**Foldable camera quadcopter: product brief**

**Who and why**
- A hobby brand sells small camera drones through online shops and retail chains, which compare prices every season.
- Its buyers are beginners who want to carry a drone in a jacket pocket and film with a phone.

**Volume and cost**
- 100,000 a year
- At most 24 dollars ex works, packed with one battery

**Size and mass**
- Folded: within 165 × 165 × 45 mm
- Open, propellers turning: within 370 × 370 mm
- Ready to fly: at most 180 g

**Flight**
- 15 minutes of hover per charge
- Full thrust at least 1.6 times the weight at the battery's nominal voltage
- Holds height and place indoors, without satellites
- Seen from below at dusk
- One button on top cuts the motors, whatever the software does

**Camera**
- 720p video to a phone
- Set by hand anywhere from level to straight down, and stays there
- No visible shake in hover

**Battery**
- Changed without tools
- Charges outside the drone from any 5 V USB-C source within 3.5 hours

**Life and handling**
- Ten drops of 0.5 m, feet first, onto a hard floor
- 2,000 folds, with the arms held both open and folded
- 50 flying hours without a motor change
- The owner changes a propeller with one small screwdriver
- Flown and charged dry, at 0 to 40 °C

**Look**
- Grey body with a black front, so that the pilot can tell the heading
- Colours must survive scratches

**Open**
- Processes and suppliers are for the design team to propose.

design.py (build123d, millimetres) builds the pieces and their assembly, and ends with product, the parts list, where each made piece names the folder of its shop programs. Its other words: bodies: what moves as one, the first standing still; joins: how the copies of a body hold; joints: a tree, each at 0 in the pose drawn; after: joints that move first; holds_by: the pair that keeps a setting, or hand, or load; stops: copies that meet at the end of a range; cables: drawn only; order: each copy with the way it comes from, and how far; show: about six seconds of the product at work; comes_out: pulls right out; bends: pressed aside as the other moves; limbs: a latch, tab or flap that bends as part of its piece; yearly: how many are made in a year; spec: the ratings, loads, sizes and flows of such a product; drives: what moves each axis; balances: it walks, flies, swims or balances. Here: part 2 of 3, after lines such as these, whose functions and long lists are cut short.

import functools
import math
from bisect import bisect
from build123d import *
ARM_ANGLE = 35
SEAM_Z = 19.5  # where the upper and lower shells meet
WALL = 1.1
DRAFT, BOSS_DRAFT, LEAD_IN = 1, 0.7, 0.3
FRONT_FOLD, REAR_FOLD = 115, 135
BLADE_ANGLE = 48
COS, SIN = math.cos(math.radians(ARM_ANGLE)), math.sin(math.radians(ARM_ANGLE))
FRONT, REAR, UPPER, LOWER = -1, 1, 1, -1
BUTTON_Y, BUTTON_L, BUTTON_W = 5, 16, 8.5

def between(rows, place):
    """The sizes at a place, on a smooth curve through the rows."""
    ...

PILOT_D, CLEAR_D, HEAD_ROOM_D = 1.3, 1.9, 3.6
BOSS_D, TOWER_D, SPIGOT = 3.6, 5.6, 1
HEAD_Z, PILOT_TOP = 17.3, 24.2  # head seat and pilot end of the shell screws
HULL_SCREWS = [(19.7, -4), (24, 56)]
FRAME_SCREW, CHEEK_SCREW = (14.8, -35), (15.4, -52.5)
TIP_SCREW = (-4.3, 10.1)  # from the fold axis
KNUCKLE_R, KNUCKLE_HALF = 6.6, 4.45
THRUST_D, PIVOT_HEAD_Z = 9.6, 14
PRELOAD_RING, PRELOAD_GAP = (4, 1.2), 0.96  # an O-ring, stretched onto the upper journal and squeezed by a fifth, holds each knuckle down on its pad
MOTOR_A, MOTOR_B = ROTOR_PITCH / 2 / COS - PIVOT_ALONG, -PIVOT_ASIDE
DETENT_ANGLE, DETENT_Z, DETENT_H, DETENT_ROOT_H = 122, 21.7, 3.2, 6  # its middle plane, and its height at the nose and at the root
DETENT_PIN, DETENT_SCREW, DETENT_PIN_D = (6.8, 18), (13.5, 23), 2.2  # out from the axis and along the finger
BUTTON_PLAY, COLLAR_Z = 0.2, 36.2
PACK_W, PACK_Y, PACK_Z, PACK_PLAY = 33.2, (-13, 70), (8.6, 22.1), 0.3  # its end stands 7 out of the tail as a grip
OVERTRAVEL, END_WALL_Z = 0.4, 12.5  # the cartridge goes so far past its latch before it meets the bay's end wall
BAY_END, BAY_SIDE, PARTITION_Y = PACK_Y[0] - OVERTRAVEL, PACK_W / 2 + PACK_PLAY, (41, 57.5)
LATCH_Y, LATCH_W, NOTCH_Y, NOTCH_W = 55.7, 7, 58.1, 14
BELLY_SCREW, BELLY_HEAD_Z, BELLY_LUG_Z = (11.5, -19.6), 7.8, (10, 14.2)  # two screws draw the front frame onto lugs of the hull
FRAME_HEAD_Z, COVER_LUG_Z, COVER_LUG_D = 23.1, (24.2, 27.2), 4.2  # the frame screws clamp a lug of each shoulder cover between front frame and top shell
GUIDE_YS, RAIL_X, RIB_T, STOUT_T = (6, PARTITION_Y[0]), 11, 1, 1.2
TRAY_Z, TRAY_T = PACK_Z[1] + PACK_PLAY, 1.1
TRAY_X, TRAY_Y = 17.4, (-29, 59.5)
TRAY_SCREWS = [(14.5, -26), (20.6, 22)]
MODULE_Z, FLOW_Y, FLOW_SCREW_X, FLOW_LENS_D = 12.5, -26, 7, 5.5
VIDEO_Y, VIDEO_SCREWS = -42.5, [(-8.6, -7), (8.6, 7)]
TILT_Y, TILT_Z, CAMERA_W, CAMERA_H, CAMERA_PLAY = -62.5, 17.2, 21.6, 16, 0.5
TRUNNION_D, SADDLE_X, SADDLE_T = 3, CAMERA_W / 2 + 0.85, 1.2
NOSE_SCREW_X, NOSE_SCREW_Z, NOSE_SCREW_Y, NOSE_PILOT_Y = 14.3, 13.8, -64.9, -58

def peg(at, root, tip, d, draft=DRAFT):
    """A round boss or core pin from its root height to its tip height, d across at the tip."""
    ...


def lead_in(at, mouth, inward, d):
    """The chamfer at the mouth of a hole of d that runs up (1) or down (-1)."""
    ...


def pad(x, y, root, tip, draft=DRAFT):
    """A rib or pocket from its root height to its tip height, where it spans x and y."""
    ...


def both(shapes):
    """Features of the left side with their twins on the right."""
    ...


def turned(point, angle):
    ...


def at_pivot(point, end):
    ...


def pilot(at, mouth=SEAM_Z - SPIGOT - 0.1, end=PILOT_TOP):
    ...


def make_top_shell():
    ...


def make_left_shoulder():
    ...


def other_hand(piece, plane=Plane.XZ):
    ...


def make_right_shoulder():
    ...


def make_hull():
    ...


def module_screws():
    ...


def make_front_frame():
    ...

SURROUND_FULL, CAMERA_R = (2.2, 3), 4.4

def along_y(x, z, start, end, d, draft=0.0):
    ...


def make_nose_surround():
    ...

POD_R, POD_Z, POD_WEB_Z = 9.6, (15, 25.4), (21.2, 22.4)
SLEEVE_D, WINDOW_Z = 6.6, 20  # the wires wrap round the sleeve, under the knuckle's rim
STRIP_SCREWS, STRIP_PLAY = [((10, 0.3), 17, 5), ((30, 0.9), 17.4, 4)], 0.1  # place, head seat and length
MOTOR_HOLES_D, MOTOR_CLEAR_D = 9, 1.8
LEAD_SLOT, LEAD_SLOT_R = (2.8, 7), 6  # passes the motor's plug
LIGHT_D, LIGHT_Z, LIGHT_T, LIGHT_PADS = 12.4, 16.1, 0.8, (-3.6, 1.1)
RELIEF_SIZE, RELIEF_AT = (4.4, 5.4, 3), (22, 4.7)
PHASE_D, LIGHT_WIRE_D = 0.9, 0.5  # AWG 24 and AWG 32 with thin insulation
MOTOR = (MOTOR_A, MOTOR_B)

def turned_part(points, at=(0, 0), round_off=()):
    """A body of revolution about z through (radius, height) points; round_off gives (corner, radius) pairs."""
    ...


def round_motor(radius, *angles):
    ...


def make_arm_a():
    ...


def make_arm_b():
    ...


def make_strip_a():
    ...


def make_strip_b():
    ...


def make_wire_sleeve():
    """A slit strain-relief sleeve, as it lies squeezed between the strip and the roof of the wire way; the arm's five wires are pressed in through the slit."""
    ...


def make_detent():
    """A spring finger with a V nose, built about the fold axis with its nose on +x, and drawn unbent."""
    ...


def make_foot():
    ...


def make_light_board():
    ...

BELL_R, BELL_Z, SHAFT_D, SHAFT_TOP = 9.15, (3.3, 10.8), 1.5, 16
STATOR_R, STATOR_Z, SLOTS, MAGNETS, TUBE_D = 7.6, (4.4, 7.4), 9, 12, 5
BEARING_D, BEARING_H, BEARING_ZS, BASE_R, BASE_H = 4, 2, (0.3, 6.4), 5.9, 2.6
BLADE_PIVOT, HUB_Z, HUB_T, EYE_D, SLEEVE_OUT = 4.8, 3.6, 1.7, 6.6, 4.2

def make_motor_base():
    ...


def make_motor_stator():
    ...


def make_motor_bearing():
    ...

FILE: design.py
def make_motor_rotor():
    low, top, shaft, under = *BELL_Z, SHAFT_D / 2, BELL_Z[1] - 1.9
    profile = [(0, -0.7), (shaft, -0.7), (shaft, -0.1), (1.4, -0.1), (1.4, 0.25), (shaft, 0.25), (shaft, BEARING_ZS[1] + BEARING_H + 0.05), (1.2, BEARING_ZS[1] + BEARING_H + 0.05),
               (1.2, under), (BELL_R - 0.5, under), (BELL_R - 0.5, low), (BELL_R, low), (BELL_R, top), (shaft, top), (shaft, SHAFT_TOP), (0, SHAFT_TOP)]
    with BuildPart() as rotor:
        add(turned_part(profile, round_off=[((BELL_R, top), 0.4)]))
        with BuildSketch(Plane.XY.offset(STATOR_Z[0] - 0.3)):  # the magnets
            with PolarLocations(STATOR_R + 0.25, MAGNETS):
                Rectangle(0.9, 3.2, align=(Align.MIN, Align.CENTER))
        extrude(amount=3.6)
        with BuildSketch(Plane.XY.offset(under)):  # cooling windows between the spokes, and the hub's tapped holes
            Circle(BELL_R - 1.1)
            Circle(2.6, mode=Mode.SUBTRACT)
            Rectangle(2 * BELL_R, 4.6, mode=Mode.SUBTRACT)
            for angle in (60, 120):
                Rectangle(2 * BELL_R, 1.2, rotation=angle, mode=Mode.SUBTRACT)
            with GridLocations(2 * BLADE_PIVOT, 0, 2, 1):
                Circle(0.8)
        extrude(amount=top - under, mode=Mode.SUBTRACT)
    return rotor.part


# ---- Propeller; heights from the top of the bell
HUB_HEAD_Z = HUB_Z + 0.6
# Rows: out from the pivot, leading edge and its height, trailing edge and its height, thickness
BLADE = [(2.6, 1.5, 2.1, -1.5, 1.5, 2), (5, 2.6, 2.9, -3, 1.1, 1.7), (10, 5.2, 5.1, -6.6, 0.7, 1.3), (16, 6.8, 6.3, -8.8, 0.6, 1.2), (24, 6.6, 6.4, -8.8, 1.3, 1.1),
         (40, 5.3, 6.1, -6.9, 2.9, 1), (56, 4, 5.9, -4.8, 4.1, 0.9), (69, 2.9, 5.9, -3, 5.1, 0.8)]
BLADE_EDGE, BLADE_CAMBER, BLADE_SECTIONS = 0.5, 0.045, 18


def make_hub_clamp():
    with BuildPart() as hub:
        with BuildSketch(Plane.XY.offset(HUB_Z)) as plan:
            Rectangle(2 * BLADE_PIVOT, EYE_D - 1.4)
            with GridLocations(2 * BLADE_PIVOT, 0, 2, 1):
                Circle(EYE_D / 2)
            fillet(plan.vertices().filter_by(lambda v: abs(v.X) < BLADE_PIVOT), 4)
        extrude(amount=HUB_T)
        fillet(hub.faces().sort_by(Axis.Z)[-1].edges(), 0.4)
        pivots = [(BLADE_PIVOT, 0), (-BLADE_PIVOT, 0)]
        add([peg(at, HUB_Z, 0, SLEEVE_OUT - 0.06, 0.5) for at in pivots])
        add(lead_in((0, 0), HUB_Z, 1, SHAFT_D + 0.15), mode=Mode.SUBTRACT)
        add([peg((0, 0), HUB_Z - 1, 7, SHAFT_D + 0.15, 0), *(peg(at, -1, 7, MOTOR_CLEAR_D, 0) for at in pivots), *(peg(at, HUB_HEAD_Z, 7, 3.4, 0) for at in pivots)], mode=Mode.SUBTRACT)
    return hub.part


def blade_sections():
    """Leading edge, top of the camber line, trailing edge and thickness, at steps along the blade that widen toward its tip."""
    for k in range(BLADE_SECTIONS):
        t = k / (BLADE_SECTIONS - 1)
        x = BLADE[0][0] + (BLADE[-1][0] - BLADE[0][0]) * t * (0.4 + 0.6 * t)
        lead, lead_z, trail, trail_z, thick = between(BLADE, x)
        a, b = Vector(x, lead, lead_z), Vector(x, trail, trail_z)
        yield a, (a + b) / 2 + Vector(0, 0, BLADE_CAMBER * (lead - trail - 3)), b, thick


@functools.cache
def make_blade_a():
    sections = []
    for lead, crest, trail, thick in blade_sections():
        edge, belly = Vector(0, 0, max(BLADE_EDGE, thick - 0.9) / 2), Vector(0, 0, thick / 2)
        sections.append(Wire([Edge.make_three_point_arc(lead + edge, crest + belly, trail + edge), Edge.make_line(trail + edge, trail - edge),
                              Edge.make_spline([trail - edge, crest - belly, lead - edge]), Edge.make_line(lead - edge, lead + edge)]))
    with BuildPart() as blade:
        add(Solid.make_loft(sections))
        add(turned_part([(SLEEVE_OUT / 2 + 0.1, 0.1), (EYE_D / 2 - 0.03, 0.1), (EYE_D / 2, HUB_Z / 2), (EYE_D / 2 - 0.03, HUB_Z - 0.1), (SLEEVE_OUT / 2 + 0.1, HUB_Z - 0.1), (SLEEVE_OUT / 2 + 0.07, HUB_Z / 2)]))
        add(lead_in((0, 0), HUB_Z - 0.1, -1, SLEEVE_OUT + 0.2), mode=Mode.SUBTRACT)
    return blade.part


def make_blade_b():
    return other_hand(make_blade_a())


# ---- Camera, built about its tilt axis and looking along -y
CAMERA_FRONT, CAMERA_BACK, LENS_X, LENS_D = 10.5, 6, 4, 7.2
WINDOW_SIZE, WINDOW_T = (18.6, 13), 1
HOLDER, HOLDER_Y, CAMERA_SCREW_X, CAMERA_HEAD_Y = 8.4, (-5, -0.8), -5.6, 1.4
RIBBON_W, RIBBON_Z = 6, 2.6
TRUNNION_X = SADDLE_X + SADDLE_T + 0.3


def camera_sections(depths, wall=0.0):
    """A tapered body through (y, width, height, corner radius) rows."""
    with BuildPart() as body:
        for y, w, h, r in depths:
            with BuildSketch(Plane.XZ.offset(-y)):
                RectangleRounded(w - 2 * wall, h - 2 * wall, r - wall)
        loft(ruled=True)
    return body.part


def half_trunnions(way):
    with BuildPart() as pins:
        for hand in (1, -1):
            with BuildSketch(Plane.YZ.offset(hand * (CAMERA_W / 2 - 0.8))):
                Circle(TRUNNION_D / 2)
                with Locations((-way * TRUNNION_D / 2, 0)):
                    Rectangle(TRUNNION_D, 2 * TRUNNION_D, mode=Mode.SUBTRACT)
            extrude(amount=hand * (TRUNNION_X - CAMERA_W / 2 + 0.8))
    return pins.part


def camera_front_body(wall=0.0, front=0.0):
    return camera_sections([(wall / 3, CAMERA_W, CAMERA_H, CAMERA_R), (front - CAMERA_FRONT, CAMERA_W - 0.6, CAMERA_H - 0.6, CAMERA_R - 0.3)], wall)


def camera_back_body(wall=0.0):
    return camera_sections([(-wall / 3, CAMERA_W, CAMERA_H, CAMERA_R), (2.6, CAMERA_W - 0.1, CAMERA_H - 1, CAMERA_R), (CAMERA_BACK - wall, CAMERA_W - 1.6, CAMERA_H - 5.6 + wall * 0.8, CAMERA_R - 1)], wall)


def make_camera_front():
    floor = 1.1 + WINDOW_T - CAMERA_FRONT
    with BuildPart() as front:
        add(camera_front_body())
        fillet(front.faces().sort_by(Axis.Y)[0].edges(), 0.9)
        add(camera_front_body(1.1, 1.1 + WINDOW_T), mode=Mode.SUBTRACT)
        add([half_trunnions(-1), along_y(LENS_X, 0, floor, HOLDER_Y[0], LENS_D + 1.8, 1), along_y(CAMERA_SCREW_X, 0, floor, 0, BOSS_D, 1)])
        # Two ribs that clock the module
        add([pad((LENS_X - 2, LENS_X + 2), (way * (HOLDER / 2 + 0.15), way * (HOLDER / 2 + 0.15 + RIB_T)), floor, HOLDER_Y[0] + 2, BOSS_DRAFT).moved(Rot(-90, 0, 0)) for way in (1, -1)])
        add([along_y(LENS_X, 0, 0, -CAMERA_FRONT - 1, LENS_D - 0.1, BOSS_DRAFT), along_y(CAMERA_SCREW_X, 0, 1, -5.6, PILOT_D)], mode=Mode.SUBTRACT)
        with BuildSketch(Plane.XZ.offset(CAMERA_FRONT)):
            RectangleRounded(WINDOW_SIZE[0] + 0.2, WINDOW_SIZE[1] + 0.2, 3)
        extrude(amount=-WINDOW_T, mode=Mode.SUBTRACT)
    return front.part


def make_camera_back():
    with BuildPart() as back:
        add(camera_back_body())
        add(camera_back_body(1.1), mode=Mode.SUBTRACT)
        add([half_trunnions(1), along_y(CAMERA_SCREW_X, 0, CAMERA_BACK - 0.5, 0, TOWER_D, BOSS_DRAFT), along_y(LENS_X, -1.5, CAMERA_BACK - 0.5, HOLDER_Y[1] + 0.15, 1.8, 1)])
        # A key that enters the front half's mouth at each long side
        add([pad((-3, 3), (way * (CAMERA_H / 2 - 2.1), way * (CAMERA_H / 2 - 1.2)), 3, -1, 0).moved(Rot(-90, 0, 0)) for way in (1, -1)])
        add([along_y(CAMERA_SCREW_X, 0, CAMERA_BACK + 1, CAMERA_HEAD_Y, HEAD_ROOM_D, BOSS_DRAFT), along_y(CAMERA_SCREW_X, 0, -1, 3, CLEAR_D)], mode=Mode.SUBTRACT)
        with BuildSketch(Plane.XZ.offset(-3)):
            with Locations((LENS_X, RIBBON_Z)):
                SlotOverall(RIBBON_W + 1, 1.4)
        extrude(amount=-4, mode=Mode.SUBTRACT)
    return back.part


def make_camera_window():
    with BuildPart() as window:
        with BuildSketch():
            RectangleRounded(*WINDOW_SIZE, 2.9)
            with Locations((LENS_X, 0)):
                Circle(LENS_D / 2, mode=Mode.SUBTRACT)
        extrude(amount=WINDOW_T)
    return window.part


def make_camera_module():
    with BuildPart() as module:
        with BuildSketch(Plane.XZ.offset(-HOLDER_Y[1])):
            Rectangle(HOLDER, HOLDER)
        extrude(amount=HOLDER_Y[1] - HOLDER_Y[0])
        add(along_y(0, 0, HOLDER_Y[0], 0.05 - CAMERA_FRONT, 7))  # M7 lens barrel
        add(along_y(0, 0, -CAMERA_FRONT, 0.35 - CAMERA_FRONT, 1.2), mode=Mode.SUBTRACT)
    return module.part


def make_o_ring(bore, cord):
    with BuildPart() as ring:
        Torus((bore + cord) / 2, cord / 2)
    return ring.part


# ---- Tray, main board and button
BOARD_SIZE, BOARD_T, BOARD_Y, BOARD_Z = (32, 70), 0.8, 3, 26.8  # screwed down hard; the inertial sensor's own filter takes out the rotors' shaking
BOARD_TOP = BOARD_Z + BOARD_T
HEADER_W, HEADER_PLAY, HEADER_Y = 11, 0.15, (BAY_END - 5.9, BAY_END - 1.5)  # it floats in a pocket of the tray, and hangs on the board by two soft leads only
CONTACT_X, CONTACT_Z, CONTACT_L = 2.5, 17, 5.5  # the contacts lie above the cartridge's middle, so that it can't be plugged in upside down
PAD_W, PAD_AT, PAD_SQUEEZED = 7, (11, 17), 2  # two foam pads press the cartridge back against its latch
# Places on the board, from its middle
BOARD_HOLES, BOARD_HOLE_D, INLET_YS = (13, 10.5), 2, (-27.7, -31.7)
ARM_SOCKET, ARM_SOCKET_AT, ARM_PLUG, ARM_PLUG_PITCH = (9.75, 6.1, 2), (7.8, 31.2), (6.2, 5, 1.5), 1.5  # Pico-Lock 1.5, three ways
LIGHT_SOCKET, LIGHT_SOCKET_AT, LIGHT_PLUG, LIGHT_PLUG_PITCH = (4.2, 4.5, 1.4), (10.6, 16.4), (3, 3.8, 1.3), 1.2  # Pico-EZmate, two ways
LEAD_SOCKET, LEAD_SOCKET_AT = (6, 2.9, 4.25), (4, -13)  # JST SH, four ways
SWITCH_W, SWITCH_H, PLUNGER_D, PLUNGER_TOP, BUTTON_TRAVEL = 4.5, 3.2, 2.5, 5, 0.25
BAROMETER_AT, ANTENNA_AT = (-10, 1), (0, 23.2)
FOAM_W, FOAM_R, FOAM_T, FOAM_FRAME_T, FOAM_POCKET = 10, 1, 3, 1.5, 4
BUTTON_TOP, FLANGE_Z = 39.8, COLLAR_Z - 0.4  # the flange stays clear of the shell, so that the shell can't hold the switch down


def corners(x, y):
    return [(x, y), (-x, -y), (x, -y), (-x, y)]


def board_posts():
    return [(x, BOARD_Y + y) for x, y in corners(*BOARD_HOLES)]


def make_tray():
    """The roof of the battery bay, from its end wall to the tail."""
    top, wide, low = TRAY_Z + TRAY_T, BAY_SIDE + 0.2 + STOUT_T, END_WALL_Z + 0.3
    pocket_x, pocket_y = HEADER_W / 2 + HEADER_PLAY, (HEADER_Y[0] - HEADER_PLAY, HEADER_Y[1] + HEADER_PLAY)
    with BuildPart() as tray:
        with BuildSketch(Plane.XY.offset(TRAY_Z)):
            for half, start in ((TRAY_X, TRAY_Y[0]), (wide, PARTITION_Y[0] - 2)):
                with Locations((0, start)):
                    RectangleRounded(2 * half, TRAY_Y[1] - start, 1.5, align=(Align.CENTER, Align.MIN))
            with Locations((0, TRAY_SCREWS[1][1])):
                SlotCenterToCenter(2 * TRAY_SCREWS[1][0], 5)
            with Locations(*((hand * x, y) for x, y in TRAY_SCREWS for hand in (1, -1))):
                Circle(CLEAR_D / 2, mode=Mode.SUBTRACT)
            # The notch for the battery's leads, and two windows under the board
            with Locations((0, pocket_y[0] - 2)):
                RectangleRounded(20, 12, 2, align=(Align.CENTER, Align.MAX), mode=Mode.SUBTRACT)
            with Locations((0, 0.5), (0, 26.5)):
                RectangleRounded(21, 22, 3, mode=Mode.SUBTRACT)
        extrude(amount=TRAY_T)
        # Above: the board's posts, two edge ribs, and a fence behind the rear arms' slack
        add([peg(at, top, BOARD_Z, BOSS_D + 0.2) for at in board_posts()])
        add([*both([pad((TRAY_X - 0.1 - STOUT_T, TRAY_X - 0.1), (-22, 44), top, top + 1.4)]), pad((-15, 15), (TRAY_Y[1] - 0.2 - STOUT_T, TRAY_Y[1] - 0.2), top, top + 3)])
        # Below: the header's pocket, the walls that carry the foam pads, and skirts that stand on the hull's partitions
        pad_y = PACK_Y[0] - PAD_SQUEEZED
        add([pad((-pocket_x - STOUT_T, pocket_x + STOUT_T), (pocket_y[0] - STOUT_T, pocket_y[1] + STOUT_T), TRAY_Z, low, 0.5),
             *both([pad((pocket_x + 0.5, PAD_AT[0] + PAD_W / 2 + 0.3), (pad_y - STOUT_T, pad_y - 0.04), TRAY_Z, low, 0.5), pad((BAY_SIDE + 0.1, wide - 0.1), PARTITION_Y, TRAY_Z, SEAM_Z + 0.05)])])
        add([pad((-pocket_x, pocket_x), pocket_y, low - 1, TRAY_Z, 0.5), pad((-CONTACT_X - 1.2, CONTACT_X + 1.2), (pocket_y[0] - 2, BAY_END + 1), low - 1, CONTACT_Z + 2),
             *(pilot(at, BOARD_Z + 0.1, TRAY_Z - 0.1) for at in board_posts())], mode=Mode.SUBTRACT)
    return tray.part


def make_main_board():
    with BuildPart() as board:
        with BuildSketch():
            RectangleRounded(*BOARD_SIZE, 1)
            with Locations(*corners(*BOARD_HOLES)):
                Circle(BOARD_HOLE_D / 2, mode=Mode.SUBTRACT)
        extrude(amount=BOARD_T)
    return board.part


def make_button():
    seat, socket_d = BOARD_TOP + PLUNGER_TOP, PLUNGER_D + 0.6
    stem_end = seat - 0.9
    with BuildPart() as button:
        with BuildSketch(Plane.XY.offset(FLANGE_Z)):
            SlotOverall(BUTTON_L, BUTTON_W, rotation=90)
        extrude(amount=BUTTON_TOP - FLANGE_Z, taper=DRAFT)
        fillet(button.faces().sort_by(Axis.Z)[-1].edges(), 1.1)
        # Flange, hollow, and the stem that rests loosely on the switch's plunger
        with BuildSketch(Plane.XY.offset(FLANGE_Z)):
            SlotOverall(BUTTON_L + 2, BUTTON_W + 2, rotation=90)
        extrude(amount=-RIB_T)
        with BuildSketch(Plane.XY.offset(FLANGE_Z - RIB_T)):
            SlotOverall(BUTTON_L - 2.2, BUTTON_W - 2.2, rotation=90)
        extrude(amount=BUTTON_TOP - FLANGE_Z + RIB_T - WALL, taper=DRAFT, mode=Mode.SUBTRACT)
        add(peg((0, 0), BUTTON_TOP - WALL, stem_end, socket_d + 2 * RIB_T, BOSS_DRAFT))
        add(pad((-BUTTON_W / 2 + 0.6, BUTTON_W / 2 - 0.6), (-1.9, 1.9), BUTTON_TOP - WALL, FLANGE_Z - RIB_T, BOSS_DRAFT))
        add([peg((0, 0), stem_end - 1, seat, socket_d, 0), peg((0, 0), seat, BUTTON_TOP - WALL, 1.2, BOSS_DRAFT), lead_in((0, 0), stem_end, 1, socket_d)], mode=Mode.SUBTRACT)
    return button.part


def block(size, pocket=None):
    """A bought housing standing on z = 0, less a pocket given by its spans in x and y and its two heights."""
    with BuildPart() as housing:
        Box(*size, align=(Align.CENTER, Align.CENTER, Align.MIN))
        if pocket:
            add(pad(*pocket, 0), mode=Mode.SUBTRACT)
    return housing.part


def make_switch_body():
    with BuildPart() as switch:
        add(block((SWITCH_W, SWITCH_W, SWITCH_H)))
        add(peg((0, 0), SWITCH_H - 1.5, SWITCH_H, PLUNGER_D + 0.1, 0), mode=Mode.SUBTRACT)
    return switch.part


def make_switch_plunger():
    with BuildPart() as plunger:
        add(peg((0, 0), SWITCH_H - 1.5 + BUTTON_TRAVEL, PLUNGER_TOP, PLUNGER_D, 0))
    return plunger.part


def make_arm_socket():
    return block(ARM_SOCKET, ((-ARM_PLUG[0] / 2, ARM_PLUG[0] / 2), (-1, ARM_SOCKET[1]), 0.25, 0.25 + ARM_PLUG[2]))


def make_arm_plug():
    return block(ARM_PLUG, ((ARM_PLUG[0] / 2 - 0.7, 5), (-3, 0), 0.8, 2))


def make_light_socket():
    x, y = LIGHT_PLUG[0] / 2, LIGHT_PLUG[1] / 2
    with BuildPart() as socket:
        add(block(LIGHT_SOCKET, ((-x, x), (-y, y), 0.35, 2)))
        add(pad((-1, 1), (0, LIGHT_SOCKET[1]), 0.7, 2, 0), mode=Mode.SUBTRACT)  # the wires' way out
    return socket.part


def make_light_plug():
    return block(LIGHT_PLUG, ((LIGHT_PLUG[0] / 2 - 0.5, 2), (-3, -1), 0, 0.7))


def make_lead_socket():
    return block(LEAD_SOCKET, ((-2.5, 2.5), (-1, 1), 1.2, LEAD_SOCKET[2]))


def make_lead_plug():
    return block((5, 2, 3.6), ((2, 3), (0.5, 2), 0, 2.5))


def make_foam_pad(width):
    with BuildPart() as foam:
        with BuildSketch():
            RectangleRounded(width, width, FOAM_R)
        extrude(amount=FOAM_T)
    return foam.part


def make_barometer_frame():
    """Sticky on both faces, it stands round the sensor and carries the dry pad 0.5 above its port."""
    with BuildPart() as foam:
        with BuildSketch():
            RectangleRounded(FOAM_W, FOAM_W, FOAM_R)
            RectangleRounded(FOAM_POCKET, FOAM_POCKET, FOAM_R / 2, mode=Mode.SUBTRACT)
        extrude(amount=FOAM_FRAME_T)
    return foam.part


def make_battery_header():
    with BuildPart() as header:
        add(pad((-HEADER_W / 2, HEADER_W / 2), HEADER_Y, END_WALL_Z, TRAY_Z - HEADER_PLAY, 0))
        add(both([pad((CONTACT_X - 0.3, CONTACT_X + 0.3), (HEADER_Y[1], HEADER_Y[1] + CONTACT_L), CONTACT_Z - 1.5, CONTACT_Z + 1.5, 0)]))
    return header.part


def module_board(size, holes):
    with BuildPart() as board:
        with BuildSketch():
            RectangleRounded(*size, 1)
            with Locations(*holes):
                Circle(CLEAR_D / 2, mode=Mode.SUBTRACT)
        extrude(amount=0.8)
    return board.part


def make_flow_module():
    with BuildPart() as module:
        add(module_board((18, 10), [(-FLOW_SCREW_X, 0), (FLOW_SCREW_X, 0)]))
        add([pad((-4, 4), (-4, 4), 0, -3.2, 0), peg((0, 0), -3.2, -5.2, FLOW_LENS_D, 0), pad((-3, 3), (-4.5, -1.5), 0.8, 2.6, 0)])
    return module.part


def make_video_module():
    with BuildPart() as module:
        add(module_board((21.4, 19), VIDEO_SCREWS))
        add([pad((-9.5, 5.5), (-3.5, 5), 0.8, 2.8, 0), pad((LENS_X - 4, LENS_X + 4), (-6.6, -4), 0.8, 2, 0), pad((-7, -1), (6, 9), 0.8, 2.6, 0)])  # shield can, ribbon socket, lead's terminal
    return module.part


# ---- Battery cartridge
PACK_WALL, PACK_LID_Z = 1, PACK_Z[1] - 1
CELL_SIZE, CELL_Y = (30, 50, 10), 19  # size 103050; its room of 31 x 11.5 takes the largest cell, swollen by a tenth
SOCKET_W, SOCKET_Y, SOCKET_Z = 10, (PACK_Y[0], PACK_Y[0] + 4.6), (12.5, PACK_Z[1] - 1)
USB_SIZE, CHARGER_Y, CHARGER_W = (9.2, 3.5), (49, PACK_Y[1] - PACK_WALL - 0.1), 26  # USB-C opening
CHARGER_T, CHARGER_PADS, THERMISTOR_X, USB_DEPTH = 0.8, (7, 50.6), -9, 6.8
LAMP_AT, LAMP_HOLE_D = (8, 65), 1.6
CHARGER_Z = PACK_LID_Z - USB_SIZE[1] - CHARGER_T + 0.1
LATCH_ROOT, LATCH_ROOT_W, LATCH_END, LATCH_END_W, LATCH_LOW = 44.2, 18, PACK_Y[1] - 2.6, 15, 6.2
LATCH_LIFT, THUMB_Y, THUMB_LIFT = 1.3, 64, 3.2  # 4 N on the thumb pad lift the barb so far, and it clears the hull after 0.9
GRIP_PITCH, THUMB_RIBS, GRIP_H = 2.4, 4, 0.8


def pack_body(wall=0.0, top=PACK_LID_Z):
    with BuildPart() as body:
        with BuildSketch(Plane.XY.offset(top)):
            with Locations((0, sum(PACK_Y) / 2)):
                RectangleRounded(PACK_W - 2 * wall, PACK_Y[1] - PACK_Y[0] - 2 * wall, 2 - wall)
        extrude(amount=PACK_Z[0] + wall - top, taper=0.5)
        fillet(body.faces().sort_by(Axis.Z)[0].edges(), 1.4 - wall)
    return body.part


def pack_notches(grow=0.0):
    return [pad((-SOCKET_W / 2 - 0.05 - grow, SOCKET_W / 2 + 0.05 + grow), (PACK_Y[0] - 1, PACK_Y[0] + 1.5), PACK_LID_Z + 1, SOCKET_Z[0] - grow, BOSS_DRAFT),
            pad((-USB_SIZE[0] / 2 - grow, USB_SIZE[0] / 2 + grow), (PACK_Y[1] - 1.5, PACK_Y[1] + 1), PACK_LID_Z + 1, PACK_LID_Z - USB_SIZE[1] - grow, BOSS_DRAFT)]


def make_battery_case():
    floor = PACK_Z[0] + PACK_WALL
    with BuildPart() as case:
        add(pack_body())
        add([pack_body(PACK_WALL), *pack_notches()], mode=Mode.SUBTRACT)
        # Latch: a tapered tongue in the floor, with a barb, a ribbed thumb pad behind the tail, and over the pad a rib that meets the charger board under its socket before the tongue is overbent
        with BuildSketch(Plane.XY.offset(PACK_Z[0])):
            with Locations((0, LATCH_ROOT)):
                Rectangle(LATCH_ROOT_W + 2, LATCH_END + 1 - LATCH_ROOT, align=(Align.CENTER, Align.MIN))
            Polygon((-LATCH_ROOT_W / 2, LATCH_ROOT), (LATCH_ROOT_W / 2, LATCH_ROOT), (LATCH_END_W / 2, LATCH_END), (-LATCH_END_W / 2, LATCH_END), align=None, mode=Mode.SUBTRACT)
        extrude(amount=PACK_WALL + 0.2, mode=Mode.SUBTRACT)
        with BuildSketch(Plane.YZ):
            Polygon((LATCH_Y - 3.8, PACK_Z[0]), (LATCH_Y - 0.7, LATCH_LOW), (LATCH_Y - 0.15, LATCH_LOW), (LATCH_Y + 0.2, PACK_Z[0]), align=None)
        extrude(amount=LATCH_W / 2 - 0.5, both=True)
        add([pad((1.5 - NOTCH_W / 2, NOTCH_W / 2 - 1.5), (y - STOUT_T, y), PACK_Z[0], LATCH_LOW + 0.2) for y in (LATCH_END - 0.2 - k * GRIP_PITCH for k in range(THUMB_RIBS))])
        add(pad((-2.5, 2.5), (THUMB_Y - STOUT_T, THUMB_Y), floor, CHARGER_Z - THUMB_LIFT))
        # The nose is thicker where it meets the bay's end wall
        add(pad((1.5 - PACK_W / 2 + PACK_WALL, PACK_W / 2 - PACK_WALL - 1.5), (PACK_Y[0] + 0.6, PACK_Y[0] + 1.4), floor, SOCKET_Z[0] - 0.05, BOSS_DRAFT))
        # Seats for the socket and the charger, and a fence at each end of the cell
        add(pad((-3, 3), (SOCKET_Y[1] - 0.5 - STOUT_T, SOCKET_Y[1] - 0.5), floor, SOCKET_Z[0]))
        add(both([pad((SOCKET_W / 2 - 1, SOCKET_W / 2 + 3), (SOCKET_Y[1] + 0.15, SOCKET_Y[1] + 0.15 + STOUT_T), floor, CONTACT_Z, BOSS_DRAFT),
                  *(pad((CHARGER_W / 2 - 1.5, PACK_W / 2 - PACK_WALL + 0.3), (y, y + STOUT_T), floor, CHARGER_Z, BOSS_DRAFT) for y in (CHARGER_Y[0] + 2, CHARGER_Y[1] - 4)),
                  pad((CHARGER_W / 2 - 1.5, PACK_W / 2 - PACK_WALL + 0.3), (CHARGER_Y[0] - 0.1 - STOUT_T, CHARGER_Y[0] - 0.1), floor, CHARGER_Z + 1.5, BOSS_DRAFT)]))
    return case.part

def make_battery_lid():
    with BuildPart() as lid:
        with BuildSketch(Plane.XY.offset(PACK_LID_Z)):
            with Locations((0, sum(PACK_Y) / 2)):
                RectangleRounded(PACK_W, PACK_Y[1] - PACK_Y[0], 2)
        extrude(amount=PACK_WALL)
        chamfer(lid.faces().sort_by(Axis.Z)[-1].edges(), 0.4)
        # Tongues that locate it in the case, and posts that hold the charger down
        side = PACK_W / 2 - PACK_WALL - 0.1
        add(both([pad((side - STOUT_T, side), span, PACK_LID_Z, PACK_LID_Z - 1.2, 0) for span in ((PACK_Y[0] + 2, PACK_Y[0] + 6), (PACK_Y[1] - 10, PACK_Y[1] - 2))]))
        add(both([pad((7, side - 2), span, PACK_LID_Z, PACK_LID_Z - 1.2, 0) for span in ((PACK_Y[0] + 1.1, PACK_Y[0] + 1.1 + STOUT_T), (PACK_Y[1] - 1.1 - STOUT_T, PACK_Y[1] - 1.1))]))
        add(both([peg((CHARGER_W / 2 - 1.2, CHARGER_Y[0] + 6.5), PACK_LID_Z, CHARGER_Z + CHARGER_T, 1.4)]))
        # Two ridges for the forefinger, over the thumb pad
        add([pad((-12, 12), (y - STOUT_T, y), PACK_Z[1], PACK_Z[1] + GRIP_H) for y in (PACK_Y[1] - 0.5, PACK_Y[1] - 0.5 - GRIP_PITCH)])
        # Vents over the charger chip, to which the latch's slots let the air in, and the charge lamp's window
        with BuildSketch(Plane.XY.offset(PACK_LID_Z)):
            with Locations((0, CHARGER_Y[0] + 6)), GridLocations(2.6, 0, 6, 1):
                SlotOverall(9, 1.2, rotation=90)
            with Locations(LAMP_AT):
                Circle(LAMP_HOLE_D / 2)
        extrude(amount=PACK_WALL, mode=Mode.SUBTRACT)
    return lid.part


def make_cell():
    with BuildPart() as cell:
        with BuildSketch(Plane.XZ):
            RectangleRounded(CELL_SIZE[0], CELL_SIZE[2], 3.5, align=(Align.CENTER, Align.MIN))
        extrude(amount=CELL_SIZE[1] / 2, both=True)
    return cell.part


def make_battery_socket():
    with BuildPart() as socket:
        add(pad((-SOCKET_W / 2, SOCKET_W / 2), SOCKET_Y, *SOCKET_Z, 0))
        add(both([pad((SOCKET_W / 2, SOCKET_W / 2 + 1.5), (SOCKET_Y[0] + PACK_WALL + 0.15, SOCKET_Y[1]), SOCKET_Z[0], SOCKET_Z[1] - 2, 0)]))
        add(both([pad((CONTACT_X - 0.3, CONTACT_X + 0.3), (SOCKET_Y[0], SOCKET_Y[1] - 0.4), CONTACT_Z - 1.8, CONTACT_Z + 1.8, 0)]), mode=Mode.SUBTRACT)
    return socket.part


def make_charger_board():
    with BuildPart() as board:
        with BuildSketch():
            RectangleRounded(CHARGER_W, CHARGER_Y[1] - CHARGER_Y[0], 1)
        extrude(amount=CHARGER_T)
    return board.part


def make_charging_socket():
    """USB Type-C receptacle, built about the foot of its mouth."""
    with BuildPart() as socket:
        with BuildSketch(Plane.XZ):
            SlotOverall(8.94, 3.16, align=(Align.CENTER, Align.MIN))
        extrude(amount=USB_DEPTH)
        with BuildSketch(Plane.XZ):
            with Locations((0, 1.58)):
                SlotOverall(8.34, 2.56)
                Rectangle(6.7, 0.7, mode=Mode.SUBTRACT)
        extrude(amount=6.2, mode=Mode.SUBTRACT)
    return socket.part


def make_screw(d, length):
    """A cross-recessed pan head screw: thread-forming at 1.7, ISO 7045 at M1.6."""
    tip, high = ((0.15, 1.36), 1.4) if d == 1.7 else ((0.6, 0.2), 1.3)
    with BuildPart() as screw:
        add(turned_part([(0, -length), (tip[0], -length), (d / 2, tip[1] - length), (d / 2, 0), (1.6, 0), (1.6, high - 0.65), (1.05, high), (0, high)]))
        with BuildSketch(Plane.XY.offset(high)):
            Rectangle(1.7, 0.4)
            Rectangle(0.4, 1.7)
        extrude(amount=-0.8, mode=Mode.SUBTRACT)
    return screw.part


# ---- Places. The first two corners take the A pieces and turn anticlockwise
CORNERS = {"rear left": (1, REAR), "front right": (-1, FRONT), "front left": (1, FRONT), "rear right": (-1, REAR)}
TWIST = [hand * end for hand, end in CORNERS.values()]
ARMS = [Pos(hand * at_pivot((0, 0), end)[0], at_pivot((0, 0), end)[1]) * Rot(0, 0, math.degrees(math.atan2(end * SIN, hand * COS))) for hand, end in CORNERS.values()]


def in_arm(k, point, z=0.0):
    return ARMS[k] * Pos(point[0], TWIST[k] * point[1], z)


def spot(place):
    return [round(v, 3) for v in place.position]


FLIP = Rot(180, 0, 0)
MOTORS = [in_arm(k, MOTOR, POD_WEB_Z[1]) for k in range(4)]
ROTORS = [MOTORS[k] * Rot(0, 0, -TWIST[k] * (ARM_ANGLE + BLADE_ANGLE)) for k in range(4)]
BLADES = [rotor * Rot(0, 0, turn) * Pos(BLADE_PIVOT, 0, BELL_Z[1]) for rotor in ROTORS for turn in (0, 180)]
CAMERA = Pos(0, TILT_Y, TILT_Z)
ON_BOARD = Pos(0, BOARD_Y, BOARD_TOP)
ARM_SOCKETS, LIGHT_SOCKETS = ([ON_BOARD * Pos(hand * x, end * y) * Rot(0, 0, 90 - 90 * end) for hand, end in CORNERS.values()] for x, y in (ARM_SOCKET_AT, LIGHT_SOCKET_AT))
LEAD_SOCKETS = [ON_BOARD * Pos(hand * LEAD_SOCKET_AT[0], LEAD_SOCKET_AT[1]) for hand in (-1, 1)]
SHELL_SCREWS = [(hand * x, y) for x, y in (*HULL_SCREWS, CHEEK_SCREW) for hand in (1, -1)]

if __name__ == "__main__":
    arm_a, arm_b, strip_a, strip_b, blade_a, blade_b = make_arm_a(), make_arm_b(), make_strip_a(), make_strip_b(), make_blade_a(), make_blade_b()
    detent, foot, light, hub, foam = make_detent(), make_foot(), make_light_board(), make_hub_clamp(), make_foam_pad(PAD_W)
    ring, preload_ring, light_socket, light_plug = make_o_ring(TRUNNION_D, 1), make_o_ring(*PRELOAD_RING), make_light_socket(), make_light_plug()
    base, stator, bearing, rotor, sleeve = make_motor_base(), make_motor_stator(), make_motor_bearing(), make_motor_rotor(), make_wire_sleeve()
    arm_socket, arm_plug, lead_socket, lead_plug = make_arm_socket(), make_arm_plug(), make_lead_socket(), make_lead_plug()
    screw_4, screw_5, screw_6, screw_8, screw_10 = (make_screw(1.7, length) for length in (4, 5, 6, 8, 10))
    motor_screw, blade_screw = make_screw(1.6, 3), make_screw(1.6, 6)
    assembly = Compound(children=[
        Location() * make_hull(),  # Hull-1
        Location() * make_front_frame(),  # Front frame-1
        Location() * make_top_shell(),  # Top shell-1
        Location() * make_left_shoulder(),  # Left shoulder cover-1
        Location() * make_right_shoulder(),  # Right shoulder cover-1
        Location() * make_nose_surround(),  # Nose surround-1
        Location() * make_tray(),  # Tray-1
        Pos(0, BUTTON_Y) * make_button(),  # Button-1
        *[place * arm_a for place in ARMS[:2]],  # Arm A
        *[place * arm_b for place in ARMS[2:]],  # Arm B
        *[place * strip_a for place in ARMS[:2]],  # Arm strip A
        *[place * strip_b for place in ARMS[2:]],  # Arm strip B
        *[in_arm(k, (0, 0), DETENT_Z) * Rot(90 - 90 * TWIST[k], 0, 0) * Rot(0, 0, DETENT_ANGLE) * detent for k in range(4)],  # Detent spring
        *[in_arm(k, (0, 0), SEAM_Z + KNUCKLE_HALF + PRELOAD_GAP / 2) * preload_ring for k in range(4)],  # Preload ring
        *[in_arm(k, MOTOR) * foot for k in range(4)],  # Foot
        *[in_arm(k, RELIEF_AT, SEAM_Z) * sleeve for k in range(4)],  # Wire sleeve
        *[in_arm(k, MOTOR, LIGHT_Z + LIGHT_T) * FLIP * light for k in range(4)],  # Light board
        *[place * base for place in MOTORS],  # Motor base
        *[place * stator for place in MOTORS],  # Motor stator
        *[place * Pos(0, 0, z) * bearing for place in MOTORS for z in BEARING_ZS],  # Motor bearing
        *[place * rotor for place in ROTORS],  # Motor rotor
        *[place * Pos(0, 0, BELL_Z[1]) * hub for place in ROTORS],  # Hub clamp
        *[place * blade_a for place in BLADES[:4]],  # Blade A
        *[place * blade_b for place in BLADES[4:]],  # Blade B
        CAMERA * make_camera_front(),  # Camera front-1
        CAMERA * make_camera_back(),  # Camera back-1
        CAMERA * Pos(0, WINDOW_T - CAMERA_FRONT, 0) * Rot(90, 0, 0) * make_camera_window(),  # Camera window-1
        CAMERA * Pos(LENS_X, 0, 0) * make_camera_module(),  # Camera module-1
        *[CAMERA * Pos(hand * (CAMERA_W / 2 + SADDLE_X) / 2, 0, 0) * Rot(0, 90, 0) * ring for hand in (1, -1)],  # Friction ring
        Pos(0, BOARD_Y, BOARD_Z) * make_main_board(),  # Main board-1
        Pos(0, BUTTON_Y, BOARD_TOP) * make_switch_body(),  # Switch body-1
        Pos(0, BUTTON_Y, BOARD_TOP) * make_switch_plunger(),  # Switch plunger-1
        ON_BOARD * Pos(*BAROMETER_AT) * make_barometer_frame(),  # Barometer frame-1
        ON_BOARD * Pos(*BAROMETER_AT, FOAM_FRAME_T) * make_foam_pad(FOAM_W),  # Barometer pad-1
        *[Pos(hand * PAD_AT[0], PACK_Y[0] - PAD_SQUEEZED, PAD_AT[1]) * Rot(-90, 0, 0) * foam for hand in (1, -1)],  # Battery pad
        *[place * arm_socket for place in ARM_SOCKETS],  # Arm socket
        *[place * Pos(0, 1.5, 0.25) * arm_plug for place in ARM_SOCKETS],  # Arm plug
        *[place * light_socket for place in LIGHT_SOCKETS],  # Light socket
        *[place * Pos(0, 0, 0.35) * light_plug for place in LIGHT_SOCKETS],  # Light plug
        *[place * lead_socket for place in LEAD_SOCKETS],  # Lead socket
        *[place * Pos(0, 0, 1.2) * lead_plug for place in LEAD_SOCKETS],  # Lead plug
        Location() * make_battery_header(),  # Battery header-1
        Pos(0, FLOW_Y, MODULE_Z) * make_flow_module(),  # Flow module-1
        Pos(0, VIDEO_Y, MODULE_Z) * make_video_module(),  # Video module-1
        Location() * make_battery_case(),  # Battery case-1
        Location() * make_battery_lid(),  # Battery lid-1
        Pos(0, CELL_Y, PACK_Z[0] + PACK_WALL) * make_cell(),  # Cell-1
        Location() * make_battery_socket(),  # Battery socket-1
        Pos(0, sum(CHARGER_Y) / 2, CHARGER_Z) * make_charger_board(),  # Charger board-1
        Pos(0, PACK_Y[1], CHARGER_Z + CHARGER_T) * make_charging_socket(),  # Charging socket-1
        *[Pos(*at, HEAD_Z) * FLIP * screw_6 for at in SHELL_SCREWS],  # Shell screw
        *[Pos(hand * FRAME_SCREW[0], FRAME_SCREW[1], FRAME_HEAD_Z) * FLIP * screw_8 for hand in (1, -1)],  # Frame screw
        *[Pos(hand * BELLY_SCREW[0], BELLY_SCREW[1], BELLY_HEAD_Z) * FLIP * screw_5 for hand in (1, -1)],  # Belly screw
        *[in_arm(k, TIP_SCREW, HEAD_Z) * FLIP * screw_6 for k in range(4)],  # Tip screw
        *[in_arm(k, (0, 0), PIVOT_HEAD_Z) * FLIP * screw_10 for k in range(4)],  # Pivot screw
        *[in_arm(k, turned(DETENT_SCREW, DETENT_ANGLE), DETENT_Z + DETENT_H / 2) * screw_8 for k in range(4)],  # Detent screw
        *[in_arm(k, *STRIP_SCREWS[0][:2]) * FLIP * screw_5 for k in range(4)],  # Strip screw
        *[in_arm(k, *STRIP_SCREWS[1][:2]) * FLIP * screw_4 for k in range(4)],  # Neck screw
        *[Pos(hand * x, y, TRAY_Z + TRAY_T) * screw_6 for x, y in TRAY_SCREWS for hand in (1, -1)],  # Tray screw
        *[Pos(*at, BOARD_TOP) * screw_5 for at in board_posts()],  # Board screw
        *[Pos(*at, MODULE_Z + 0.8) * screw_5 for at in module_screws()],  # Module screw
        *[Pos(hand * NOSE_SCREW_X, NOSE_SCREW_Y, NOSE_SCREW_Z) * Rot(90, 0, 0) * screw_6 for hand in (1, -1)],  # Nose screw
        CAMERA * Pos(CAMERA_SCREW_X, CAMERA_HEAD_Y, 0) * Rot(-90, 0, 0) * screw_6,  # Camera screw-1
        *[in_arm(k, at, POD_WEB_Z[0]) * FLIP * motor_screw for k in range(4) for at in round_motor(MOTOR_HOLES_D / 2, 0, 120, 240)],  # Motor screw
        *[place * Pos(0, 0, HUB_HEAD_Z) * blade_screw for place in BLADES],  # Blade screw
    ])


def copies(name, count, first=1):
    return [f"{name}-{n}" for n in range(first, first + count)]


def handed(name, k, each=1):
    return copies(f"{name} {'AABB'[k]}", each, k % 2 * each + 1)


def put(names, way=None, travel=30):
    return {"put": names, "from": way, "travel": travel} if way else {"put": names}


def lead(d, finish, *points):
    """A cable through (body, point[, direction]); where no direction is given it follows its neighbours."""
    places, through = [Vector(p[1]) for p in points], []
    for i, p in enumerate(points):
        way = Vector(p[2]) if len(p) > 2 else (places[i + 1] - places[i]).normalized() + (places[i] - places[i - 1]).normalized()
        through.append([p[0], [round(v, 2) for v in places[i]], [round(v, 3) for v in way.normalized()]])
    return {"d": d, "finish": finish, "through": through}


def arm_wires(k):
    """The motor's three wires and the light's two, each set with its own plug. They pass the journal stacked against its sleeve, so folding winds 8 to 11 mm round it, out of a loop of about 15 in the body."""
    name, (hand, end) = list(CORNERS.items())[k]
    arm, inward, across, to_plug, wires = f"{name} arm", (-hand * COS, -end * SIN, 0), (-hand, 0, 0), (0, -end, 0), []
    at = lambda a, b, z: spot(in_arm(k, (a, b), z))
    for pin, colour in ((-1, "black"), (0, "yellow"), (1, "blue"), (TWIST[k] / 2, "red"), (-TWIST[k] / 2, "white")):
        rise = pin * (PHASE_D + 0.05)
        if pin in (-1, 0, 1):
            d, out, lane, a, b = PHASE_D, 0, -pin, MOTOR_A - LEAD_SLOT_R + 0.3, MOTOR_B - rise
            start = [(arm, at(a, b, POD_WEB_Z[1] + STATOR_Z[0] - 0.9), DOWN), (arm, at(a, b, SEAM_Z + 3), DOWN), (arm, at(a - 3, b, SEAM_Z), inward), (arm, at(40, b, SEAM_Z + rise / 2), inward)]
            x, y, _ = spot(ARM_SOCKETS[k] * Pos(hand * end * pin * ARM_PLUG_PITCH, 1.5 + ARM_PLUG[1] / 2))
            finish = [((x, y, BOARD_TOP + 1), to_plug)]
        else:
            d, out, lane, a, b = LIGHT_WIRE_D, (PHASE_D + LIGHT_WIRE_D) / 2 + 0.05, -2.5 - pin, MOTOR_A + LIGHT_PADS[0], MOTOR_B + math.copysign(LIGHT_PADS[1], pin)
            start = [(arm, at(a, b, LIGHT_Z + LIGHT_T), UP), (arm, at(a - 2, b, SEAM_Z - 1), inward), (arm, at(40, MOTOR_B + 1.75 + pin * 0.2, SEAM_Z - 0.95 + pin * 0.55), inward)]
            x, y, _ = spot(LIGHT_SOCKETS[k] * Pos(hand * end * pin * LIGHT_PLUG_PITCH, LIGHT_PLUG[1] / 2))
            finish = [((x, y + end * far, BOARD_TOP + high), to_plug) for far, high in ((17, 2.6), (7, 2.6), (0, 1))]
        held, wrapped, low = RELIEF_AT[1] - 0.3 + out, SLEEVE_D / 2 + PHASE_D / 2 + 0.15 + out, WINDOW_Z - 2 + rise
        if end == FRONT:
            turn = -43.5 + 0.95 * lane
            loop = [((x + hand * 4, turn, 17 + rise + 3 * out), across), ((x, turn, 23.5), UP), ((x, turn + 4, BOARD_TOP + 3), to_plug)]
        else:
            loop = [((hand * 20, 52 + 1.6 * out, 25 + 1.2 * rise + 3 * out),), ((hand * 14.5, 56 + 0.95 * lane, 26.2 + rise / 2 + 2.4 * out), across), ((x, 49, BOARD_TOP + 0.6), to_plug)]
        wires.append(lead(d, f"{colour} plastic", *start, *((arm, at(a, held - aside, SEAM_Z + rise), inward) for a, aside in ((32, 0.3), (RELIEF_AT[0] + 2, 0), (RELIEF_AT[0] - 2, 0))), (arm, at(3, wrapped, low), inward),
                          ("frame", at(-11, wrapped, low), inward), ("frame", at(-21, 5.3 + 1.3 * out, low + 1.3 + 0.2 * rise)), *(("frame", *p) for p in loop + finish)))
    return wires


UP, DOWN, AHEAD, ASTERN = [0, 0, 1], [0, 0, -1], [0, -1, 0], [0, 1, 0]
GREY, BLACK, STEEL = "#6b6e78 plastic", "#161616 plastic", "blackened steel"
MOTOR_NAME = "brushless outrunner motor 1503, 3200 rpm/V, 0.31 ohm, 3.7 V 4 A"
SWITCH_NAME = "tactile push switch TL3305B 4.5 x 4.5 x 5, 1.6 N"
BLADE_SWING = 80  # the blades swing freely, with no stop, and their own spin throws them out straight; this is the swing that stows them
STOWED = {"rotor": ARM_ANGLE + BLADE_ANGLE - 90, "blade 1": -BLADE_SWING, "blade 2": BLADE_SWING}
LATCH_ANGLE = round(math.degrees(math.asin(LATCH_LIFT / (LATCH_Y - LATCH_ROOT))), 1)
PLUG_TOP, LEAD_Z, MODULE_TOP = BOARD_TOP + 4.8, BOARD_TOP + 7.2, MODULE_Z + 0.8
LEAD_X, LEAD_Y, ANTENNA_Y = LEAD_SOCKET_AT[0], BOARD_Y + LEAD_SOCKET_AT[1], BOARD_Y + ANTENNA_AT[1]


def moulded(folder, material, finish, **more):
    return {"folder": folder, "material": material, "finish": finish, **more}


def tapped(at, start, end):
    return {"male": False, "d": 1.6, "pitch": 0.35, "from": [*at, start], "to": [*at, end]}


product = {
    "name": "Folding brushless camera quadcopter",
    "yearly": 100000,
    "balances": True,
    "pieces": {
        "Hull": moulded("hull", "ABS", GREY),
        "Front frame": moulded("front_frame", "ABS", BLACK),
        "Top shell": moulded("top_shell", "ABS", GREY),
        "Left shoulder cover": moulded("left_shoulder", "ABS", BLACK),
        "Right shoulder cover": moulded("right_shoulder", "ABS", BLACK),
        "Nose surround": moulded("nose_surround", "ABS", GREY),
        "Tray": moulded("tray", "ABS", BLACK),
        "Button": moulded("button", "ABS", "#d4e021 plastic"),
        "Arm A": moulded("arm_a", "ABS", BLACK),
        "Arm B": moulded("arm_b", "ABS", BLACK),
        "Arm strip A": moulded("strip_a", "ABS", BLACK),
        "Arm strip B": moulded("strip_b", "ABS", BLACK),
        "Detent spring": moulded("detent", "acetal (POM)", "black plastic", flexible=True),
        "Foot": moulded("foot", "PC", "#e6e6e2 plastic"),
        "Hub clamp": moulded("hub_clamp", "PA6", BLACK),
        "Blade A": moulded("blade_a", "PA6", "#58585a plastic"),
        "Blade B": moulded("blade_b", "PA6", "#58585a plastic"),
        "Camera front": moulded("camera_front", "ABS", BLACK),
        "Camera back": moulded("camera_back", "ABS", BLACK),
        "Battery case": moulded("battery_case", "ABS", GREY),
        "Battery lid": moulded("battery_lid", "ABS", GREY),
        "Camera window": moulded("camera_window", "PC", "#222222 plastic"),
        "Barometer frame": {"folder": "barometer_frame", "material": "foam", "finish": "black foam"},
        "Barometer pad": {"folder": "barometer_pad", "material": "foam", "finish": "black foam"},
        "Battery pad": {"folder": "battery_pad", "material": "foam", "finish": "grey foam"},
        "Main board": {"folder": "main_board", "material": "FR4", "finish": "green plastic"},
        "Light board": {"folder": "light_board", "material": "FR4", "finish": "white plastic"},
        "Charger board": {"folder": "charger_board", "material": "FR4", "finish": "green plastic"},
        "Motor base": {"bought": MOTOR_NAME, "material": "aluminium", "finish": "aluminium", "grams": 0.8,
                       "threads": [tapped(turned((MOTOR_HOLES_D / 2, 0), angle), 0, BASE_H) for angle in (0, 120, 240)]},
        "Motor stator": {"bought": MOTOR_NAME, "material": "copper", "finish": "copper", "grams": 3.2},
        "Motor bearing": {"bought": MOTOR_NAME, "material": "steel", "finish": "steel", "grams": 0.15},
        "Motor rotor": {"bought": MOTOR_NAME, "material": "steel", "finish": "aluminium", "grams": 3.2,
                        "threads": [tapped((way * BLADE_PIVOT, 0), BELL_Z[1], BELL_Z[1] - 1.9) for way in (1, -1)]},
        "Camera module": {"bought": "720p camera module, M7 lens f/2.2 65 deg, with ribbon", "material": "plastic", "finish": "#3a3a3e plastic", "grams": 1},
        "Video module": {"bought": "Wi-Fi video transmitter module 3.7 V 1 W", "material": "FR4", "finish": "green plastic", "grams": 2.5},
        "Flow module": {"bought": "optical flow sensor module 3.7 V 0.1 W", "material": "FR4", "finish": "black plastic", "grams": 0.8},
        "Cell": {"bought": "lithium polymer cell 103050, 3.7 V 1500 mAh 15C, with protection circuit and thermistor", "material": "aluminium", "finish": "aluminium", "grams": 30},
        "Charging socket": {"bought": "USB-C receptacle USB4125, 6-pin power only, 5 V 3 A", "material": "steel", "finish": "steel", "grams": 0.5},
        "Battery socket": {"bought": "blade battery connector, 2-pole socket 15 A", "material": "plastic", "finish": "black plastic", "grams": 0.8},
        "Battery header": {"bought": "blade battery connector, 2-pole header 15 A, with leads", "material": "plastic", "finish": "black plastic", "grams": 1.2},
        "Switch body": {"bought": SWITCH_NAME, "material": "plastic", "finish": "steel", "grams": 0.1},
        "Switch plunger": {"bought": SWITCH_NAME, "material": "plastic", "finish": "black plastic", "grams": 0.02},
        "Arm socket": {"bought": "Pico-Lock 1.5 connector, 3-way header 3 A", "material": "plastic", "finish": "black plastic", "grams": 0.15},
        "Arm plug": {"bought": "Pico-Lock 1.5 connector, 3-way keyed plug 3 A", "material": "plastic", "finish": "black plastic", "grams": 0.07},
        "Light socket": {"bought": "Pico-EZmate connector, 2-way header 2 A", "material": "plastic", "finish": "black plastic", "grams": 0.03},
        "Light plug": {"bought": "Pico-EZmate connector, 2-way keyed plug 2 A", "material": "plastic", "finish": "black plastic", "grams": 0.02},
        "Lead socket": {"bought": "JST SH connector, 4-way header 1 A", "material": "plastic", "finish": "white plastic", "grams": 0.1},
        "Lead plug": {"bought": "JST SH connector, 4-way keyed plug 1 A", "material": "plastic", "finish": "white plastic", "grams": 0.05},
        "Wire sleeve": {"bought": "slit chloroprene cable sleeve, bore 2.2, wall 1.4, cut to 3", "material": "rubber CR", "finish": "black rubber", "grams": 0.05},
        "Preload ring": {"bought": "ORING 4x1.2"},
        "Friction ring": {"bought": "ORING 3x1"},
        **{f"{name} screw": {"bought": "TAPPING 1.7x6", "finish": STEEL} for name in ("Shell", "Tip", "Tray", "Nose", "Camera")},
        **{f"{name} screw": {"bought": "TAPPING 1.7x5", "finish": STEEL} for name in ("Strip", "Module", "Board", "Belly")},
        "Neck screw": {"bought": "TAPPING 1.7x4", "finish": STEEL},
        **{f"{name} screw": {"bought": "TAPPING 1.7x8", "finish": STEEL} for name in ("Detent", "Frame")},
        "Pivot screw": {"bought": "TAPPING 1.7x10", "finish": STEEL},
        # The motor and blade screws come with a thread-locking patch, which is not drawn
        "Motor screw": {"bought": "ISO7045 M1.6x3", "finish": STEEL},
        "Blade screw": {"bought": "ISO7045 M1.6x6", "finish": STEEL},
    },
    "bodies": {
        "frame": ["Hull-1"],
        "camera": ["Camera front-1", "Camera back-1", "Camera window-1", "Camera module-1", "Camera screw-1", *copies("Friction ring", 2)],
        "button": ["Button-1", "Switch plunger-1"],
        "battery": ["Battery case-1", "Battery lid-1", "Cell-1", "Battery socket-1", "Charger board-1", "Charging socket-1"],
    },
    "joins": [
        ["Camera window-1", "Camera front-1", "glue"],
        ["Camera module-1", "Camera front-1", "glue"],
        ["Button-1", "Switch plunger-1", "rests"],
        ["Battery lid-1", "Battery case-1", "weld"],
        ["Cell-1", "Battery case-1", "glue"],  # double-sided tape
        ["Charging socket-1", "Charger board-1", "solder"],
        ["Barometer frame-1", "Main board-1", "glue"],
        ["Barometer pad-1", "Barometer frame-1", "glue"],
        *([name, "Tray-1", "glue"] for name in copies("Battery pad", 2)),
        *([name, "Main board-1", "solder"] for name in ("Switch body-1", *copies("Arm socket", 4), *copies("Light socket", 4), *copies("Lead socket", 2))),
        # The plugs are held by their own locks and contacts, and can be pulled by hand
        *([f"{name} plug-{n}", f"{name} socket-{n}", "press"] for name, count in (("Arm", 4), ("Light", 4), ("Lead", 2)) for n in range(1, count + 1)),
        *([f"Foot-{k + 1}", *handed("Arm", k), "snap"] for k in range(4)),
        *([f"Wire sleeve-{k + 1}", *handed("Arm", k), "glue"] for k in range(4)),
    ],
    "joints": [
        {"name": "camera tilt", "type": "hinge", "on": "frame", "moves": "camera", "at": spot(CAMERA), "axis": [1, 0, 0], "range": [0, 90], "holds_by": ["Friction ring-1", "Front frame-1"]},
        # The switch's own dome brings the button back, and its case ends the stroke both ways
        {"name": "button", "type": "slide", "on": "frame", "moves": "button", "at": [0, BUTTON_Y, BUTTON_TOP], "axis": DOWN, "range": [0, BUTTON_TRAVEL], "holds_by": ["Switch plunger-1", "Switch body-1"]},
        {"name": "battery", "type": "slide", "on": "frame", "moves": "battery", "at": [0, CELL_Y, CONTACT_Z], "axis": ASTERN, "range": [-OVERTRAVEL, 80], "comes_out": True,
         "after": {"battery latch": LATCH_ANGLE}, "holds_by": ["Battery case-1", "Hull-1"]},
    ],
    "limbs": [{"name": "battery latch", "of": "Battery case-1", "box": [[-LATCH_ROOT_W / 2 - 0.2, LATCH_ROOT + 0.3, LATCH_LOW - 0.5], [LATCH_ROOT_W / 2 + 0.2, LATCH_END + 0.4, CHARGER_Z - 1]],
               "at": [0, LATCH_ROOT, PACK_Z[0] + PACK_WALL / 2], "axis": [1, 0, 0], "range": [0, LATCH_ANGLE]}],
    "stops": [
        {"joint": "camera tilt", "at": 0, "between": ["Camera front-1", "Nose surround-1"]},
        {"joint": "camera tilt", "at": 90, "between": ["Camera front-1", "Front frame-1"]},
        {"joint": "button", "at": BUTTON_TRAVEL, "between": ["Switch plunger-1", "Switch body-1"]},
        {"joint": "battery", "at": -OVERTRAVEL, "between": ["Battery case-1", "Hull-1"]},
    ],
    "bends": [*([f"Detent spring-{k + 1}", *handed("Arm", k)] for k in range(4)), *([name, "Battery case-1"] for name in copies("Battery pad", 2))],
    "drives": [],
    # Rails: VBAT, 3.7 V from the protected cell through the blade connector, two AWG 20 leads and a 15 A fuse, feeds only the button's flip-flop and the main switch.
    #   VSW, 3.7 V behind that switch, 3.8 A in hover, 10 A at full thrust and 12.4 A at most, feeds the four bridges with their controllers, the video and flow modules and the lights.
    #   +3V0, 0.05 A from VSW, feeds processor, sensors and radio.
    #   5 V from the cartridge's USB-C socket feeds its switching charger, which gives the cell 0.67 A while its thermistor reads 0 to 45 C.
    # Motors: each has a bridge of six MOSFETs on the main board and three phase wires through its arm, 2.4 A at full thrust; a shunt and comparator hold a blocked one
    #   to the plug's 3 A until its controller shuts it off; no encoders or brakes.
    # Lights: two wires through each arm, alike in both hands: red from the plug's pin 1 (VSW) to the light board's square pad, white back to pin 2, which the processor switches to ground.
    # Video and flow modules: a flat four-way lead each. Camera: ribbon to the video module.
    # Inertial sensor and barometer: on the main board. Stop: the button turns the flip-flop over and so opens the main switch, whatever the processor does.
    "cables": [
        *(wire for k in range(4) for wire in arm_wires(k)),
        lead(0.7, "grey plastic", ("frame", (-LEAD_X, LEAD_Y, PLUG_TOP), UP), ("frame", (-LEAD_X, LEAD_Y - 2.4, LEAD_Z), AHEAD),
             ("frame", (-2, -30.5, LEAD_Z), AHEAD), ("frame", (-2, VIDEO_Y + 7.5, LEAD_Z - 4.5), DOWN), ("frame", (-2, VIDEO_Y + 7.5, MODULE_TOP + 1.8), DOWN)),
        lead(0.7, "grey plastic", ("frame", (LEAD_X, LEAD_Y, PLUG_TOP), UP), ("frame", (LEAD_X, LEAD_Y - 2.4, LEAD_Z), AHEAD),
             ("frame", (2, -29.5, LEAD_Z), AHEAD), ("frame", (2, FLOW_Y - 8, LEAD_Z - 4.5), DOWN), ("frame", (2, FLOW_Y - 8, MODULE_TOP + 4.5), DOWN), ("frame", (2, FLOW_Y - 4.5, MODULE_TOP + 1), ASTERN)),
        lead(0.3, "#b8752a plastic", ("camera", (LENS_X, TILT_Y + HOLDER_Y[1], TILT_Z + RIBBON_Z), ASTERN), ("camera", (LENS_X, TILT_Y + CAMERA_BACK + 0.3, TILT_Z + RIBBON_Z), ASTERN),
             ("frame", (LENS_X, VIDEO_Y - 8.3, 28), ASTERN), ("frame", (LENS_X, VIDEO_Y - 5.3, 25), DOWN), ("frame", (LENS_X, VIDEO_Y - 5.3, MODULE_TOP + 1.2), DOWN)),
        # The battery header's leads, soldered through the main board
        *(lead(1.8, colour, ("frame", (x, HEADER_Y[0], CONTACT_Z), AHEAD), ("frame", (x / 4, BOARD_Y + y, TRAY_Z + TRAY_T), UP), ("frame", (0, BOARD_Y + y, BOARD_Z), UP))
          for x, y, colour in zip((CONTACT_X, -CONTACT_X), INLET_YS, ("red silicone", "black silicone"))),
        # The two antennas
        lead(0.7, "grey plastic", ("frame", (0, ANTENNA_Y, BOARD_TOP), UP), ("frame", (0, ANTENNA_Y + 5, 32), ASTERN), ("frame", (0, ANTENNA_Y + 28, 30), (0, 1, -0.15))),
        lead(0.7, "grey plastic", ("frame", (-3, VIDEO_Y - 7, MODULE_TOP), UP), ("frame", (-3, VIDEO_Y - 7, 26), UP), ("frame", (-3, VIDEO_Y - 12, 31), AHEAD), ("frame", (-3, VIDEO_Y - 22, 30), (0, -1, -0.15))),
        # In the cartridge: the cell's leads to the socket, and its leads and its thermistor's to the charger
        *(lead(1.5, colour, ("battery", (x, CELL_Y - CELL_SIZE[1] / 2, CONTACT_Z), AHEAD), ("battery", (x, SOCKET_Y[1], CONTACT_Z), AHEAD)) for x, colour in ((CONTACT_X, "red silicone"), (-CONTACT_X, "black silicone"))),
        *(lead(0.6, colour, ("battery", (x, CELL_Y + CELL_SIZE[1] / 2, CHARGER_Z + 3), ASTERN), ("battery", (x, CHARGER_PADS[1], CHARGER_Z + CHARGER_T), DOWN))
          for x, colour in ((CHARGER_PADS[0], "red plastic"), (-CHARGER_PADS[0], "black plastic"), (THERMISTOR_X, "white plastic"))),
    ],
    "order": [],
    "show": [
        {"move": {"camera tilt": 60}, "seconds": 0.8},
        {"move": {"button": BUTTON_TRAVEL}, "seconds": 0.2},
        {"move": {"button": 0}, "light": True, "seconds": 0.2},
        {"move": {f"{name} rotor": 2880 + STOWED["rotor"] for name in CORNERS}, "seconds": 3, "steady": True},
        {"move": {**{f"{name} blade {n}": STOWED[f"blade {n}"] for name in CORNERS for n in (1, 2)}, "camera tilt": 0}, "seconds": 0.8},
        {"move": {f"{name} fold": REAR_FOLD for name, (_, end) in CORNERS.items() if end == REAR}, "seconds": 1},
        {"move": {f"{name} fold": FRONT_FOLD for name, (_, end) in CORNERS.items() if end == FRONT}, "seconds": 1},
    ],
    "spec": {"grams": 140, "volts": 3.7, "run_hours": 0.25, "loads": [{"on": f"Hub clamp-{n}", "newtons": 0.9, "way": UP} for n in range(1, 5)]},
}
